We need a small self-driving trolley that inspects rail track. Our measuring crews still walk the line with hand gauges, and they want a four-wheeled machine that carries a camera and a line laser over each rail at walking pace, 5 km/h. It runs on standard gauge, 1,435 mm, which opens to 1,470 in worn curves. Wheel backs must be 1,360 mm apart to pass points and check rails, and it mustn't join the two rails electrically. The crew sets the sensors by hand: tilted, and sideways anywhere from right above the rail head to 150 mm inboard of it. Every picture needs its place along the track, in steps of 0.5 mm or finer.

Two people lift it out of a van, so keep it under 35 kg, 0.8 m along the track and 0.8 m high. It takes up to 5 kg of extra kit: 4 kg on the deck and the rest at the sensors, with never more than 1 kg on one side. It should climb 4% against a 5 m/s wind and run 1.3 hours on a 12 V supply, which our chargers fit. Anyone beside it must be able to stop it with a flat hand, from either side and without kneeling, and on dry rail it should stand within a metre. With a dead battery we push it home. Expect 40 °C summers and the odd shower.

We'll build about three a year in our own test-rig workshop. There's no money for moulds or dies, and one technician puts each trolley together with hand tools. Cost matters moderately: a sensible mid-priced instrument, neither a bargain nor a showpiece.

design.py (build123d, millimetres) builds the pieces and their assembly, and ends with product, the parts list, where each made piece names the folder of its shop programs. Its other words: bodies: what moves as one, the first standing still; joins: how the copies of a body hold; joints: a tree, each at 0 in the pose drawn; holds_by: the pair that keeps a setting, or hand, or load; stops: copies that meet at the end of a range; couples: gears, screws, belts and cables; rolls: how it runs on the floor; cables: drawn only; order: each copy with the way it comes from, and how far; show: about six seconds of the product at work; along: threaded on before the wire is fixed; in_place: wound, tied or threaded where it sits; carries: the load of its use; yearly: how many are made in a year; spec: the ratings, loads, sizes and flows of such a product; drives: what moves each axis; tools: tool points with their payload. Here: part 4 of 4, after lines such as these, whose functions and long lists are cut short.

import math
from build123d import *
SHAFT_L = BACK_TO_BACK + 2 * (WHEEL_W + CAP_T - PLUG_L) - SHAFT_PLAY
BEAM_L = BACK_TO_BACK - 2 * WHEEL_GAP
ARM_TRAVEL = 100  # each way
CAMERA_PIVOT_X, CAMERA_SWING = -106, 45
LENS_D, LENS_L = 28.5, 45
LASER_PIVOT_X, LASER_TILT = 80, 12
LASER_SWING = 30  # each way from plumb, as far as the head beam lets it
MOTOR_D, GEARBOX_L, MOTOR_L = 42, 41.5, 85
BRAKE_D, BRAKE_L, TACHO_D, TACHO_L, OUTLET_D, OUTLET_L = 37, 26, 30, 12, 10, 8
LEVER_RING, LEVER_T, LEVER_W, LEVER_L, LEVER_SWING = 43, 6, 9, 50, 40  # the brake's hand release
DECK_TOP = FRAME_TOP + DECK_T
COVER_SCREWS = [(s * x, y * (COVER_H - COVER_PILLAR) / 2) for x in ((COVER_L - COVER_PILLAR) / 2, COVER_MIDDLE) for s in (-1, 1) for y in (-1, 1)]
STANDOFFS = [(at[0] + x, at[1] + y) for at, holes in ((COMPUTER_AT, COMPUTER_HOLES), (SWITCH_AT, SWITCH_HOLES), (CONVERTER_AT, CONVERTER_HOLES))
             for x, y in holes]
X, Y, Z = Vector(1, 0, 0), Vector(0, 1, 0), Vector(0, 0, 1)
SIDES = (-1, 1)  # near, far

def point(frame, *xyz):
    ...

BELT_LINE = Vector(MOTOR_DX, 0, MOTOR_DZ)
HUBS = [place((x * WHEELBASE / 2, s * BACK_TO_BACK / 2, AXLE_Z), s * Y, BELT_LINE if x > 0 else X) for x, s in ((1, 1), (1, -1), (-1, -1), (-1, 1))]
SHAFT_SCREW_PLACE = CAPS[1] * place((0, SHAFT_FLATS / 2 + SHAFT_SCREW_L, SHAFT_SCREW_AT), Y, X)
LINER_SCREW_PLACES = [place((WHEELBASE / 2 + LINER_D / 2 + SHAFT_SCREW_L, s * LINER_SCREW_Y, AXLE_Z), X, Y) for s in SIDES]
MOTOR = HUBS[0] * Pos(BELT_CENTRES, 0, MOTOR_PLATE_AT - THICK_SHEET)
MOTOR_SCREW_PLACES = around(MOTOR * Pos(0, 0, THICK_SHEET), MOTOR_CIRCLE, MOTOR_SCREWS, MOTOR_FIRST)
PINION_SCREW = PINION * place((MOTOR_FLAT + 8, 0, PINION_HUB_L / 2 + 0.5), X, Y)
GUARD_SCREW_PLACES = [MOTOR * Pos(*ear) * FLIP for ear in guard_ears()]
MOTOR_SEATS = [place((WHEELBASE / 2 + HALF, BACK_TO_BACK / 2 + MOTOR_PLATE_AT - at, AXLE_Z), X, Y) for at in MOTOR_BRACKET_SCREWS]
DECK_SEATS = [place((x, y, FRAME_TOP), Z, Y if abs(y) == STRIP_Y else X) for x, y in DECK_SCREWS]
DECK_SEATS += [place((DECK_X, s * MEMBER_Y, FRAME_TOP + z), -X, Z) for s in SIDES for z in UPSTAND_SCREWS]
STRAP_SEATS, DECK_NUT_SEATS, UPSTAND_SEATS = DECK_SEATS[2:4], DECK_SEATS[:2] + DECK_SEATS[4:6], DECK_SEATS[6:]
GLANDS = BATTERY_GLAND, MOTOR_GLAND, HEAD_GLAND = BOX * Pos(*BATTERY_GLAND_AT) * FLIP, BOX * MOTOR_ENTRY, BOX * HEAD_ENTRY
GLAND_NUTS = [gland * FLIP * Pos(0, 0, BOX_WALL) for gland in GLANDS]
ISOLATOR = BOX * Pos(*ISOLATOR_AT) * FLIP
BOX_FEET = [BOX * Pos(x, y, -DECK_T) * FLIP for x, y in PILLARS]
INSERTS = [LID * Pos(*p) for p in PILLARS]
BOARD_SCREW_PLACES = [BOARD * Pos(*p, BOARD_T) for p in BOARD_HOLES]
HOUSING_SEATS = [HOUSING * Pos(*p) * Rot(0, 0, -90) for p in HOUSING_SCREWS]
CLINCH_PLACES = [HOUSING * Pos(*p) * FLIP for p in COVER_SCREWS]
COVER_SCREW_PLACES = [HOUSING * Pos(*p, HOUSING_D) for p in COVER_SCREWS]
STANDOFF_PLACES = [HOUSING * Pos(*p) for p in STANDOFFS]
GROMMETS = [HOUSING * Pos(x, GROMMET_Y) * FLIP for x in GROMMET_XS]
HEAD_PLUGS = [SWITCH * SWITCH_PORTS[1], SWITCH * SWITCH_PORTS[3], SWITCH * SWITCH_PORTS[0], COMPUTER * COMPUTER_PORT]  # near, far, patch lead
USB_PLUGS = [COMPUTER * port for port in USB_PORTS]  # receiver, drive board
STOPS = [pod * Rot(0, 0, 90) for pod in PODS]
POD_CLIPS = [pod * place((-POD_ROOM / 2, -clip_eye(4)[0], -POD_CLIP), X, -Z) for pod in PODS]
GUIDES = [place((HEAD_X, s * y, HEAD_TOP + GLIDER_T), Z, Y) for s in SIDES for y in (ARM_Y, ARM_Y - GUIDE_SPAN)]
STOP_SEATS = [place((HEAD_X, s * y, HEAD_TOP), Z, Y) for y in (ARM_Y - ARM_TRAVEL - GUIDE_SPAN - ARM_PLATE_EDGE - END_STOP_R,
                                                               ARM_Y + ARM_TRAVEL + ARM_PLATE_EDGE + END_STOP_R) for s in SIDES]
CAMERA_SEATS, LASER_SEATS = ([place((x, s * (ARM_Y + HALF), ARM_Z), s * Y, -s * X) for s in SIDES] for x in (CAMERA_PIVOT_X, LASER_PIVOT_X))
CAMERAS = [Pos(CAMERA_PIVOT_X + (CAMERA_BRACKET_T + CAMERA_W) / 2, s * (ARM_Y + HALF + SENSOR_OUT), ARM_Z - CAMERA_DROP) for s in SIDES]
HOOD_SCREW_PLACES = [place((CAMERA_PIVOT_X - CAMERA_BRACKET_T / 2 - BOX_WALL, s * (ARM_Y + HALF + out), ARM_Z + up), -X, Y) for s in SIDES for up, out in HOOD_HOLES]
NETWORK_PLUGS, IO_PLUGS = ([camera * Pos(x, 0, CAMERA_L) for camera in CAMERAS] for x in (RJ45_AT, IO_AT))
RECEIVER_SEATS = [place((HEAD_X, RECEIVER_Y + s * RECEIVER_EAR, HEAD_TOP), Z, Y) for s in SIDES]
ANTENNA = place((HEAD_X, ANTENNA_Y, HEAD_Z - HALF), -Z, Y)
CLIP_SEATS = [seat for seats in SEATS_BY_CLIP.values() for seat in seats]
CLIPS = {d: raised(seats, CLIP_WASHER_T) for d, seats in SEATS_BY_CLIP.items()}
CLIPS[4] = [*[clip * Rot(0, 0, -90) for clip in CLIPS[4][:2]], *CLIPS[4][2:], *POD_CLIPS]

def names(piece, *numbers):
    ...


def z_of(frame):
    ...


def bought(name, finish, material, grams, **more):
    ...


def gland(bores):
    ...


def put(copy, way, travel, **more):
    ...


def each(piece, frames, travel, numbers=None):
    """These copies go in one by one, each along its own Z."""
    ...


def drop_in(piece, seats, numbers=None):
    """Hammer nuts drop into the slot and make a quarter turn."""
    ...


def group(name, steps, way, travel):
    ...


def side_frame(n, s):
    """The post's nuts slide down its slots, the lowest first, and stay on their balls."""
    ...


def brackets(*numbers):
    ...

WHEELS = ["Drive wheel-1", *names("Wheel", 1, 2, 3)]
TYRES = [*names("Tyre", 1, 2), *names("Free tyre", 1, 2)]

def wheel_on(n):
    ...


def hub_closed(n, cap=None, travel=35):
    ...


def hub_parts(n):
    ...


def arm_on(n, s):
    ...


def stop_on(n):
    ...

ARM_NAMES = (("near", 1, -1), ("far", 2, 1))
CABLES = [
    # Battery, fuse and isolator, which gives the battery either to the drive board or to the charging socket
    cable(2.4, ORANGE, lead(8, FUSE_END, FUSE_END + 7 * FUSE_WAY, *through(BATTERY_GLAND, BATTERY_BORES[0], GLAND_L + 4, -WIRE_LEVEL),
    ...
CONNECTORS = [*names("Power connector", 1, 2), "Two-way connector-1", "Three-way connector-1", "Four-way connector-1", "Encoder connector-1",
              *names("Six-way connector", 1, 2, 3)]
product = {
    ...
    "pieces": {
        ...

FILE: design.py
        "Cable tie": bought("cable tie 2.5 x 100, nylon, 80 N", "white plastic", "pa66", 0.3, flexible=True),
        "Cable strap": bought("hook-and-loop cable strap 20 wide", "#e0e2b0 fabric", "nylon webbing", 3, flexible=True),
    },
    "bodies": {
        "frame": ["Free beam-1"],
        "drive axle": [*hub_parts(1), *hub_parts(2), "Axle shaft-1", "Shaft set screw-1", "Wheel pulley-1", *names("Pulley screw", 1, 2, 3, 4)],
        "near free wheel": hub_parts(3),
        "far free wheel": [*hub_parts(4), "Encoder magnet-1"],
        "motor shaft": ["Motor shaft-1", "Motor pulley-1", "Pulley set screw-1"],
        **{f"{side} arm": [*[f"{piece}-{n}" for piece in ("Sensor arm", "Arm plate", "Arm glider", "Clamp nut", "Knob washer", "Star knob",
                                                          "Knob stud", "Camera pivot screw", "Laser pivot screw")],
                           *[copy for piece in ("Arm nut", "Arm screw", "Guide stud", "Guide screw") for copy in names(piece, 2 * n - 1, 2 * n)],
                           *[copy for piece in ("Pivot nut", "Pivot lock screw", "Pivot washer", "Pivot spring washer") for copy in names(piece, n, n + 2)],
                           *["Cable strap-1"] * (s > 0)] for side, n, s in ARM_NAMES},
        **{f"{side} camera": [*[f"{piece}-{n}" for piece in ("Camera bracket", "Camera", "Lens", "Network plug", "Trigger plug", "Stop pin")],
                              *names("Camera screw", 3 * n - 2, 3 * n - 1, 3 * n),
                              f"{side.capitalize()} hood-1", *names("Hood screw", 2 * n - 1, 2 * n)] for side, n, s in ARM_NAMES},
        **{f"{side} laser": [f"Laser holder-{n}", f"Line laser-{n}", f"Laser set screw-{n}", f"Stop pin-{n + 2}"] for side, n, s in ARM_NAMES},
        **{f"{side} stop button": [f"Stop button head-{n}"] for side, n, s in ARM_NAMES},
        "brake lever": ["Brake lever-1"],
        "isolator": ["Isolator rocker-1"],
    },
    # Medium thread locker goes on the spindles and their nuts, the hub centre screws, the motor's screws and the set screws, and nowhere near
    # the acrylic. The pivot screws, tightened to 5 N m, and the guide screws have a dry nylon patch. The listed joins leave both out
    "joins": [
        *[[f"Bearing outer ring-{k}", WHEELS[(k - 1) // 2], "press"] for k in range(1, 9)],
        *[[tyre, wheel, "press"] for tyre, wheel in zip(TYRES, WHEELS)],
        *[[f"Stop pin-{k}", holder, "press"] for k, holder in enumerate(names("Camera bracket", 1, 2) + names("Laser holder", 1, 2), 1)],
        *[[f"Standoff-{k + 1}", "Head tray-1", "press"] for k in range(len(STANDOFFS))],  # self-clinching
        *[[f"Cover nut-{k + 1}", "Head tray-1", "press"] for k in range(len(COVER_SCREWS))],
        ["Box gasket-1", "Control box-1", "glue"], ["Head gasket-1", "Head tray-1", "glue"],  # self-adhesive
        *[[f"Lid insert-{k}", "Control box-1", "press"] for k in range(1, 5)],  # knurled, and melted in with a hot tip
        *[[f"Deck strip-{n}", "Deck-1", "glue"] for n in (1, 2)],  # acrylic tape
        *[[f"Network plug-{k}", jack, "snap"] for k, jack in enumerate(["Camera-1", "Camera-2", *["Network switch-1"] * 3, "Computer-1"], 1)],
        *[[f"USB plug-{k}", "Computer-1", "press"] for k in (1, 2)],  # the socket's springs grip it
        *[[copy, "Drive board-1", "solder"] for copy in CONNECTORS],  # only the header is soldered; its plug latches in and pulls out
        ["Lead bush-1", "Free beam-1", "glue"], ["Wheel encoder-1", "Spindle-4", "glue"], ["Encoder magnet-1", "Hub cap-4", "glue"],
        ["Battery pad-1", "Battery strap-1", "glue"],
        *[[copy, "Head tray-1", "snap"] for copy in ("Feed grommet-1", *names("Head grommet", 1, 2))], ["Box grommet-1", "Control box-1", "snap"],
        ["Isolator body-1", "Control box-1", "snap"], ["Cable strap-1", "Sensor arm-2", "tie"], ["Cable tie-1", "Control box-1", "tie"],
        *[[copy, "Battery-1", "clamp"] for copy in ("Fuse holder-1", "Battery receptacle-1")],  # sprung receptacles, pushed on by hand
    ],
    # With its pivot screw and lock screw slack, a camera or laser also slides along the arm's slot; only its tilt is listed
    "joints": [
        {"name": "drive axle", "type": "hinge", "on": "frame", "moves": "drive axle", "at": HUBS[0].position, "axis": Y},
        {"name": "near free wheel", "type": "hinge", "on": "frame", "moves": "near free wheel", "at": HUBS[2].position, "axis": Y},
        {"name": "far free wheel", "type": "hinge", "on": "frame", "moves": "far free wheel", "at": HUBS[3].position, "axis": Y},
        {"name": "motor shaft", "type": "hinge", "on": "frame", "moves": "motor shaft", "at": MOTOR.position, "axis": Y},
        *[joint for side, n, s in ARM_NAMES for joint in (
            {"name": f"{side} arm", "type": "slide", "on": "frame", "moves": f"{side} arm", "at": GUIDES[2 * n - 2].position, "axis": s * Y,
             "range": [-ARM_TRAVEL, ARM_TRAVEL], "holds_by": [f"Clamp nut-{n}", "Head beam-1"]},
            {"name": f"{side} camera", "type": "hinge", "on": f"{side} arm", "moves": f"{side} camera", "at": CAMERA_SEATS[n - 1].position, "axis": Y,
             "range": [-CAMERA_SWING, CAMERA_SWING], "holds_by": [f"Camera bracket-{n}", f"Sensor arm-{n}"]},
            {"name": f"{side} laser", "type": "hinge", "on": f"{side} arm", "moves": f"{side} laser", "at": LASER_SEATS[n - 1].position, "axis": Y,
             "range": [-LASER_SWING - LASER_TILT, LASER_SWING - LASER_TILT], "holds_by": [f"Laser holder-{n}", f"Sensor arm-{n}"]})],
        *[{"name": f"{side} stop button", "type": "slide", "on": "frame", "moves": f"{side} stop button", "at": STOPS[n - 1].position, "axis": -Z,
           "range": [0, 4]} for side, n, s in ARM_NAMES],
        {"name": "brake lever", "type": "hinge", "on": "frame", "moves": "brake lever", "at": point(MOTOR, 0, 0, -GEARBOX_L - MOTOR_L - BRAKE_L / 2),
         "axis": Y, "range": [0, LEVER_SWING], "holds_by": ["Brake lever-1", "Motor brake-1"]},
        {"name": "isolator", "type": "hinge", "on": "frame", "moves": "isolator", "at": ISOLATOR.position, "axis": Y, "range": [-20, 0],
         "holds_by": ["Isolator rocker-1", "Isolator body-1"]},
    ],
    "stops": [stop for side, n, s in ARM_NAMES for stop in (
        {"joint": f"{side} arm", "at": -ARM_TRAVEL, "between": [f"Arm plate-{n}", f"Stop screw-{n}"]},
        {"joint": f"{side} arm", "at": ARM_TRAVEL, "between": [f"Arm plate-{n}", f"Stop screw-{n + 2}"]},
        *[{"joint": f"{side} camera", "at": way * CAMERA_SWING, "between": [f"Stop pin-{n}", f"Sensor arm-{n}"]} for way in SIDES],
        *[{"joint": f"{side} laser", "at": way * LASER_SWING - LASER_TILT, "between": [f"Stop pin-{n + 2}", f"Sensor arm-{n}"]} for way in SIDES])],
    "couples": [{"follows": "motor shaft", "drive": "drive axle", "between": ["Motor pulley-1", "Wheel pulley-1"], "belt": "Belt-1"}],
    # 1.1 N m at the gearbox, 26 : 30 and 96% in the belt: 31 N at the treads, and 50 N at the board's limit of 12 A. With the payload, 4% uphill
    # takes 14 N, tyres and bearings 5 N and a head wind of 5 m/s 10 N: 29 N. 470 rpm is 5.1 km/h, reached on the level. The brake holds 63 N.
    # The drive axle carries 190 N: the tyres pass 130 N on a dry rail (friction 0.7) and 57 N on a wet one (0.3).
    "drives": [{"joint": "drive axle", "by": ["Motor-1", "Motor shaft-1"], "rated": 0.91, "peak": 1.45, "speed": 2820, "brake": True}],
    "rolls": {"along": X, "wheels": [["drive axle", WHEELS[0]], ["drive axle", WHEELS[1]], ["near free wheel", WHEELS[2]], ["far free wheel", WHEELS[3]]],
              "driven_by": "drive axle"},

    "tools": [{"on": "Deck-1", "at": (-60, 0, DECK_TOP), "payload_kg": 4},
              *[{"on": f"Camera-{n}", "at": point(CAMERAS[n - 1], 0, 0, -LENS_L), "payload_kg": 0.5} for n in (1, 2)]],
    "carries": [{"on": ["Deck-1"], "newtons": 40}, *[{"on": [f"Sensor arm-{n}"], "newtons": 10} for n in (1, 2)]],
    # Supply rails. Battery: 12 V 9 Ah, 14 A at most, through a 15 A fuse and the 16 A isolator to J1 (XT30, 15 A), on 1.5 mm2 cores.
    #   Switched off, the isolator gives the battery to the charging socket (14.4 V 2 A), so that the trolley can't drive off on the charger.
    #   Auxiliary rail, 12 V 2 A: from J1 through its own 3 A fuse. Logic rail, 5 V 0.1 A: the controller module's regulator.
    #   Stop rail, 12 V 0.55 A: from the auxiliary rail through both stop buttons in series (J4, a grey two-core cable to each). It feeds the coils
    #   of relay K1 and of the brake, precharges the drive rail, and enables the bridge's pulses: the motor stops even if K1 has welded.
    #   Drive rail, 12 V 12 A peak: from J1 through relay K1 (16 A at 24 V DC).
    #   Head rail, 5 V 2 A: the converter in the head, fed from J6.
    # Motor, 7.7 A rated and 12 A peak: bridge of four transistors (45 and 50 A) with a gate driver and freewheel diodes, J2 (XT30), red and black
    #   1.5 mm2 cores. A shunt in the motor's own lead, with an amplifier and two comparators, cuts each pulse at 12 A, driving or braking.
    # Brake, 12 V 0.5 A from the stop rail, which a coasting motor can't feed: low-side switch, J3 pins 1-2, grey six-core cable. Its hand release
    #   opens the coil's circuit; the controller sees that, and won't drive. It also brakes when the operator's radio signal stays away for 0.3 s.
    # Motor encoder, 5 V: controller inputs, J3 pins 3-6, same cable. Wheel encoder, 5 V: controller inputs, J5, grey four-core cable.
    # Cameras, 12 V 0.25 A each, with a trigger from the controller: J8 and J9 pins 1-4; pictures by Ethernet to the switch.
    # Lasers, 12 V 0.05 A each: low-side switch, J8 and J9 pins 5-6.
    # Computer 1 A and switch 0.4 A: head rail; serial link from J7 to its USB. Receiver: the computer's USB. Antenna: coax to the computer's radio.
    "cables": CABLES,
    "order": [
        {"put": ["Free beam-1"]}, put("Lead bush-1", X, 25), *side_frame(1, -1), *side_frame(2, 1), put("Drive beam-1", X, 30), *brackets(1, 2, 3, 4),
        put("Shaft liner-1", -Y, BEAM_L / 2), put("Shaft liner-2", Y, BEAM_L / 2), *each("Liner set screw", LINER_SCREW_PLACES, 20),
        *each("Spindle", HUBS, 30), put("Wheel encoder-1", Y, 10),
        *drop_in("Motor bracket nut", MOTOR_SEATS),
        *group("drive", [{"put": ["Motor bracket-1"]}, put(["Gearbox-1", "Motor-1", "Motor brake-1", "Brake lever-1", "Motor encoder-1", "Motor shaft-1"], -Y, 30),
                         *each("Motor screw", MOTOR_SCREW_PLACES, 25), put("Motor pulley-1", Y, 25), put("Pulley set screw-1", z_of(PINION_SCREW), 12)], X, 30),
        *each("Motor bracket washer", MOTOR_SEATS, 10), *each("Motor bracket screw", MOTOR_SEATS, 20),
        {"put": ["Belt-1"], "in_place": "threaded"},  # endless: hung over spindle and motor pulley, and tightened once the wheel is on
        *wheel_on(1), put("Belt guard-1", BELT_LINE.normalized(), 130), *each("Guard screw", GUARD_SCREW_PLACES, 15),
        *wheel_on(2), *wheel_on(3), *wheel_on(4),
        {"group": "shaft", "steps": [{"put": ["Axle shaft-1"]}, put("Hub cap-2", -Y, 30), put("Shaft set screw-1", z_of(SHAFT_SCREW_PLACE), 12)]},
        *hub_closed(2, "@shaft", SHAFT_L + 20), *hub_closed(1), *hub_closed(3),  # the far cap goes on last, over the shaft's end
        {"group": "encoder cap", "steps": [{"put": ["Hub cap-4"]}, put("Encoder magnet-1", -Y, 5)]}, *hub_closed(4, "@encoder cap"),
        *drop_in("Deck nut", DECK_NUT_SEATS), put("Deck-1", Z - X, 40), *each("Deck sleeve", DECK_SEATS, 10),
        *each("Deck strip", DECK_SEATS[:2], 10), *each("Deck screw", DECK_SEATS, 20, (1, 2)),
        *each("Deck washer", DECK_SEATS[4:], 10), *each("Deck screw", DECK_SEATS, 20, range(5, 11)),
        *group("control box", [
            {"put": ["Control box-1"]}, *each("Lid insert", INSERTS, 10), put("Box gasket-1", X, 10),
            *[put(f"{name} gland-1", z_of(gland), 12) for name, gland in zip(("Battery", "Motor", "Head"), GLANDS)], *each("Gland nut", GLAND_NUTS, 12),
            put("Charging socket-1", -Z, 20), put("Socket nut-1", Z, 15), put("Box grommet-1", -X, 10),
            put(["Isolator body-1", "Isolator rocker-1"], -X, 25),
            {"group": "board", "steps": [{"put": ["Drive board-1"]}, put(CONNECTORS, X, 10)]}, put("@board", X, 50),
            *each("Board screw", BOARD_SCREW_PLACES, 10)], X, 80),
        *each("Box washer", BOX_FEET, 10), *each("Box screw", BOX_FEET, 20), put("Battery-1", Z, 10),
        *group("battery strap", [{"put": ["Battery strap-1"]}, put("Battery pad-1", -Z, 100)], Z, 100), *each("Deck screw", DECK_SEATS, 20, (3, 4)),
        put("Head beam-1", -X, 30), *brackets(5, 6, 7, 8),
        *group("head tray", [{"put": ["Head tray-1"]}, *[put(f"Standoff-{k + 1}", -X, 15) for k in range(len(STANDOFFS))], *each("Cover nut", CLINCH_PLACES, 10),
                             *each("Head grommet", GROMMETS[:2], 30), put("Feed grommet-1", -X, 30), put("Head gasket-1", X, 25)], X, 20),
        *each("Housing screw", HOUSING_SEATS, 30), put(["Computer-1", "Network switch-1", "Converter-1"], X, 30), *each("Module screw", STANDOFF_PLACES, 20),
        *each("Network plug", NETWORK_PLUGS + HEAD_PLUGS, 12, (3, 4, 5, 6)), *each("USB plug", USB_PLUGS, 11), *stop_on(1), *stop_on(2),
        *drop_in("Receiver nut", RECEIVER_SEATS), put(["Receiver-1", "Receiver dome-1"], Z, 20), *each("Receiver screw", RECEIVER_SEATS, 15),
        *drop_in("Stop nut", STOP_SEATS, (1, 2)), *each("Stop screw", STOP_SEATS, 15, (1, 2)), *arm_on(1, -1), *arm_on(2, 1),
        *drop_in("Stop nut", STOP_SEATS, (3, 4)), *each("Stop screw", STOP_SEATS, 15, (3, 4)), *drop_in("Antenna nut", [ANTENNA]), put("Antenna-1", -Z, 15),
        *drop_in("Clip nut", CLIP_SEATS), *each("Clip washer", CLIP_SEATS, 15), *[step for d in CLIPS for step in each(f"Cable clip {d}", CLIPS[d], 15)],
        *each("Clip screw", CLIP_SEATS, 40), *each("Pod clip screw", POD_CLIPS, 15),
        {"put": ["Cable tie-1"], "in_place": "tied"}, {"put": ["Cable strap-1"], "in_place": "wound"},
        put("Near hood-1", Z, 80), put("Far hood-1", Z, 80), *each("Hood screw", HOOD_SCREW_PLACES, 15),  # lowered over the plugs and their cables
        put("Box lid-1", X, 20), *each("Lid screw", INSERTS, 10),
        put("Head cover-1", X, 40), *each("Cover screw", COVER_SCREW_PLACES, 40),
        put("Battery receptacle-1", Z, 8), put("Fuse holder-1", Z, 8),
    ],
    "show": [
        {"move": {"near arm": 60, "far arm": 60, "near camera": 25, "far camera": 25, "near laser": -25, "far laser": -25}, "seconds": 1},
        {"move": {"near arm": -60, "far arm": -60, "near camera": -25, "far camera": -25, "near laser": 12, "far laser": 12}, "seconds": 1},
        {"move": {"near arm": 0, "far arm": 0, "near camera": 0, "far camera": 0, "near laser": 0, "far laser": 0}, "seconds": 0.8},
        {"light": True, "seconds": 0.4},
        {"move": {"drive axle": -1080}, "seconds": 3, "steady": True},
    ],
    "spec": {"grams": 30000,
             "volts": 12, "watts": 47, "run_hours": 1.3},  # measuring at 5 km/h on the level: motor 24 W, brake 6 W, sensors and boards 17 W
}
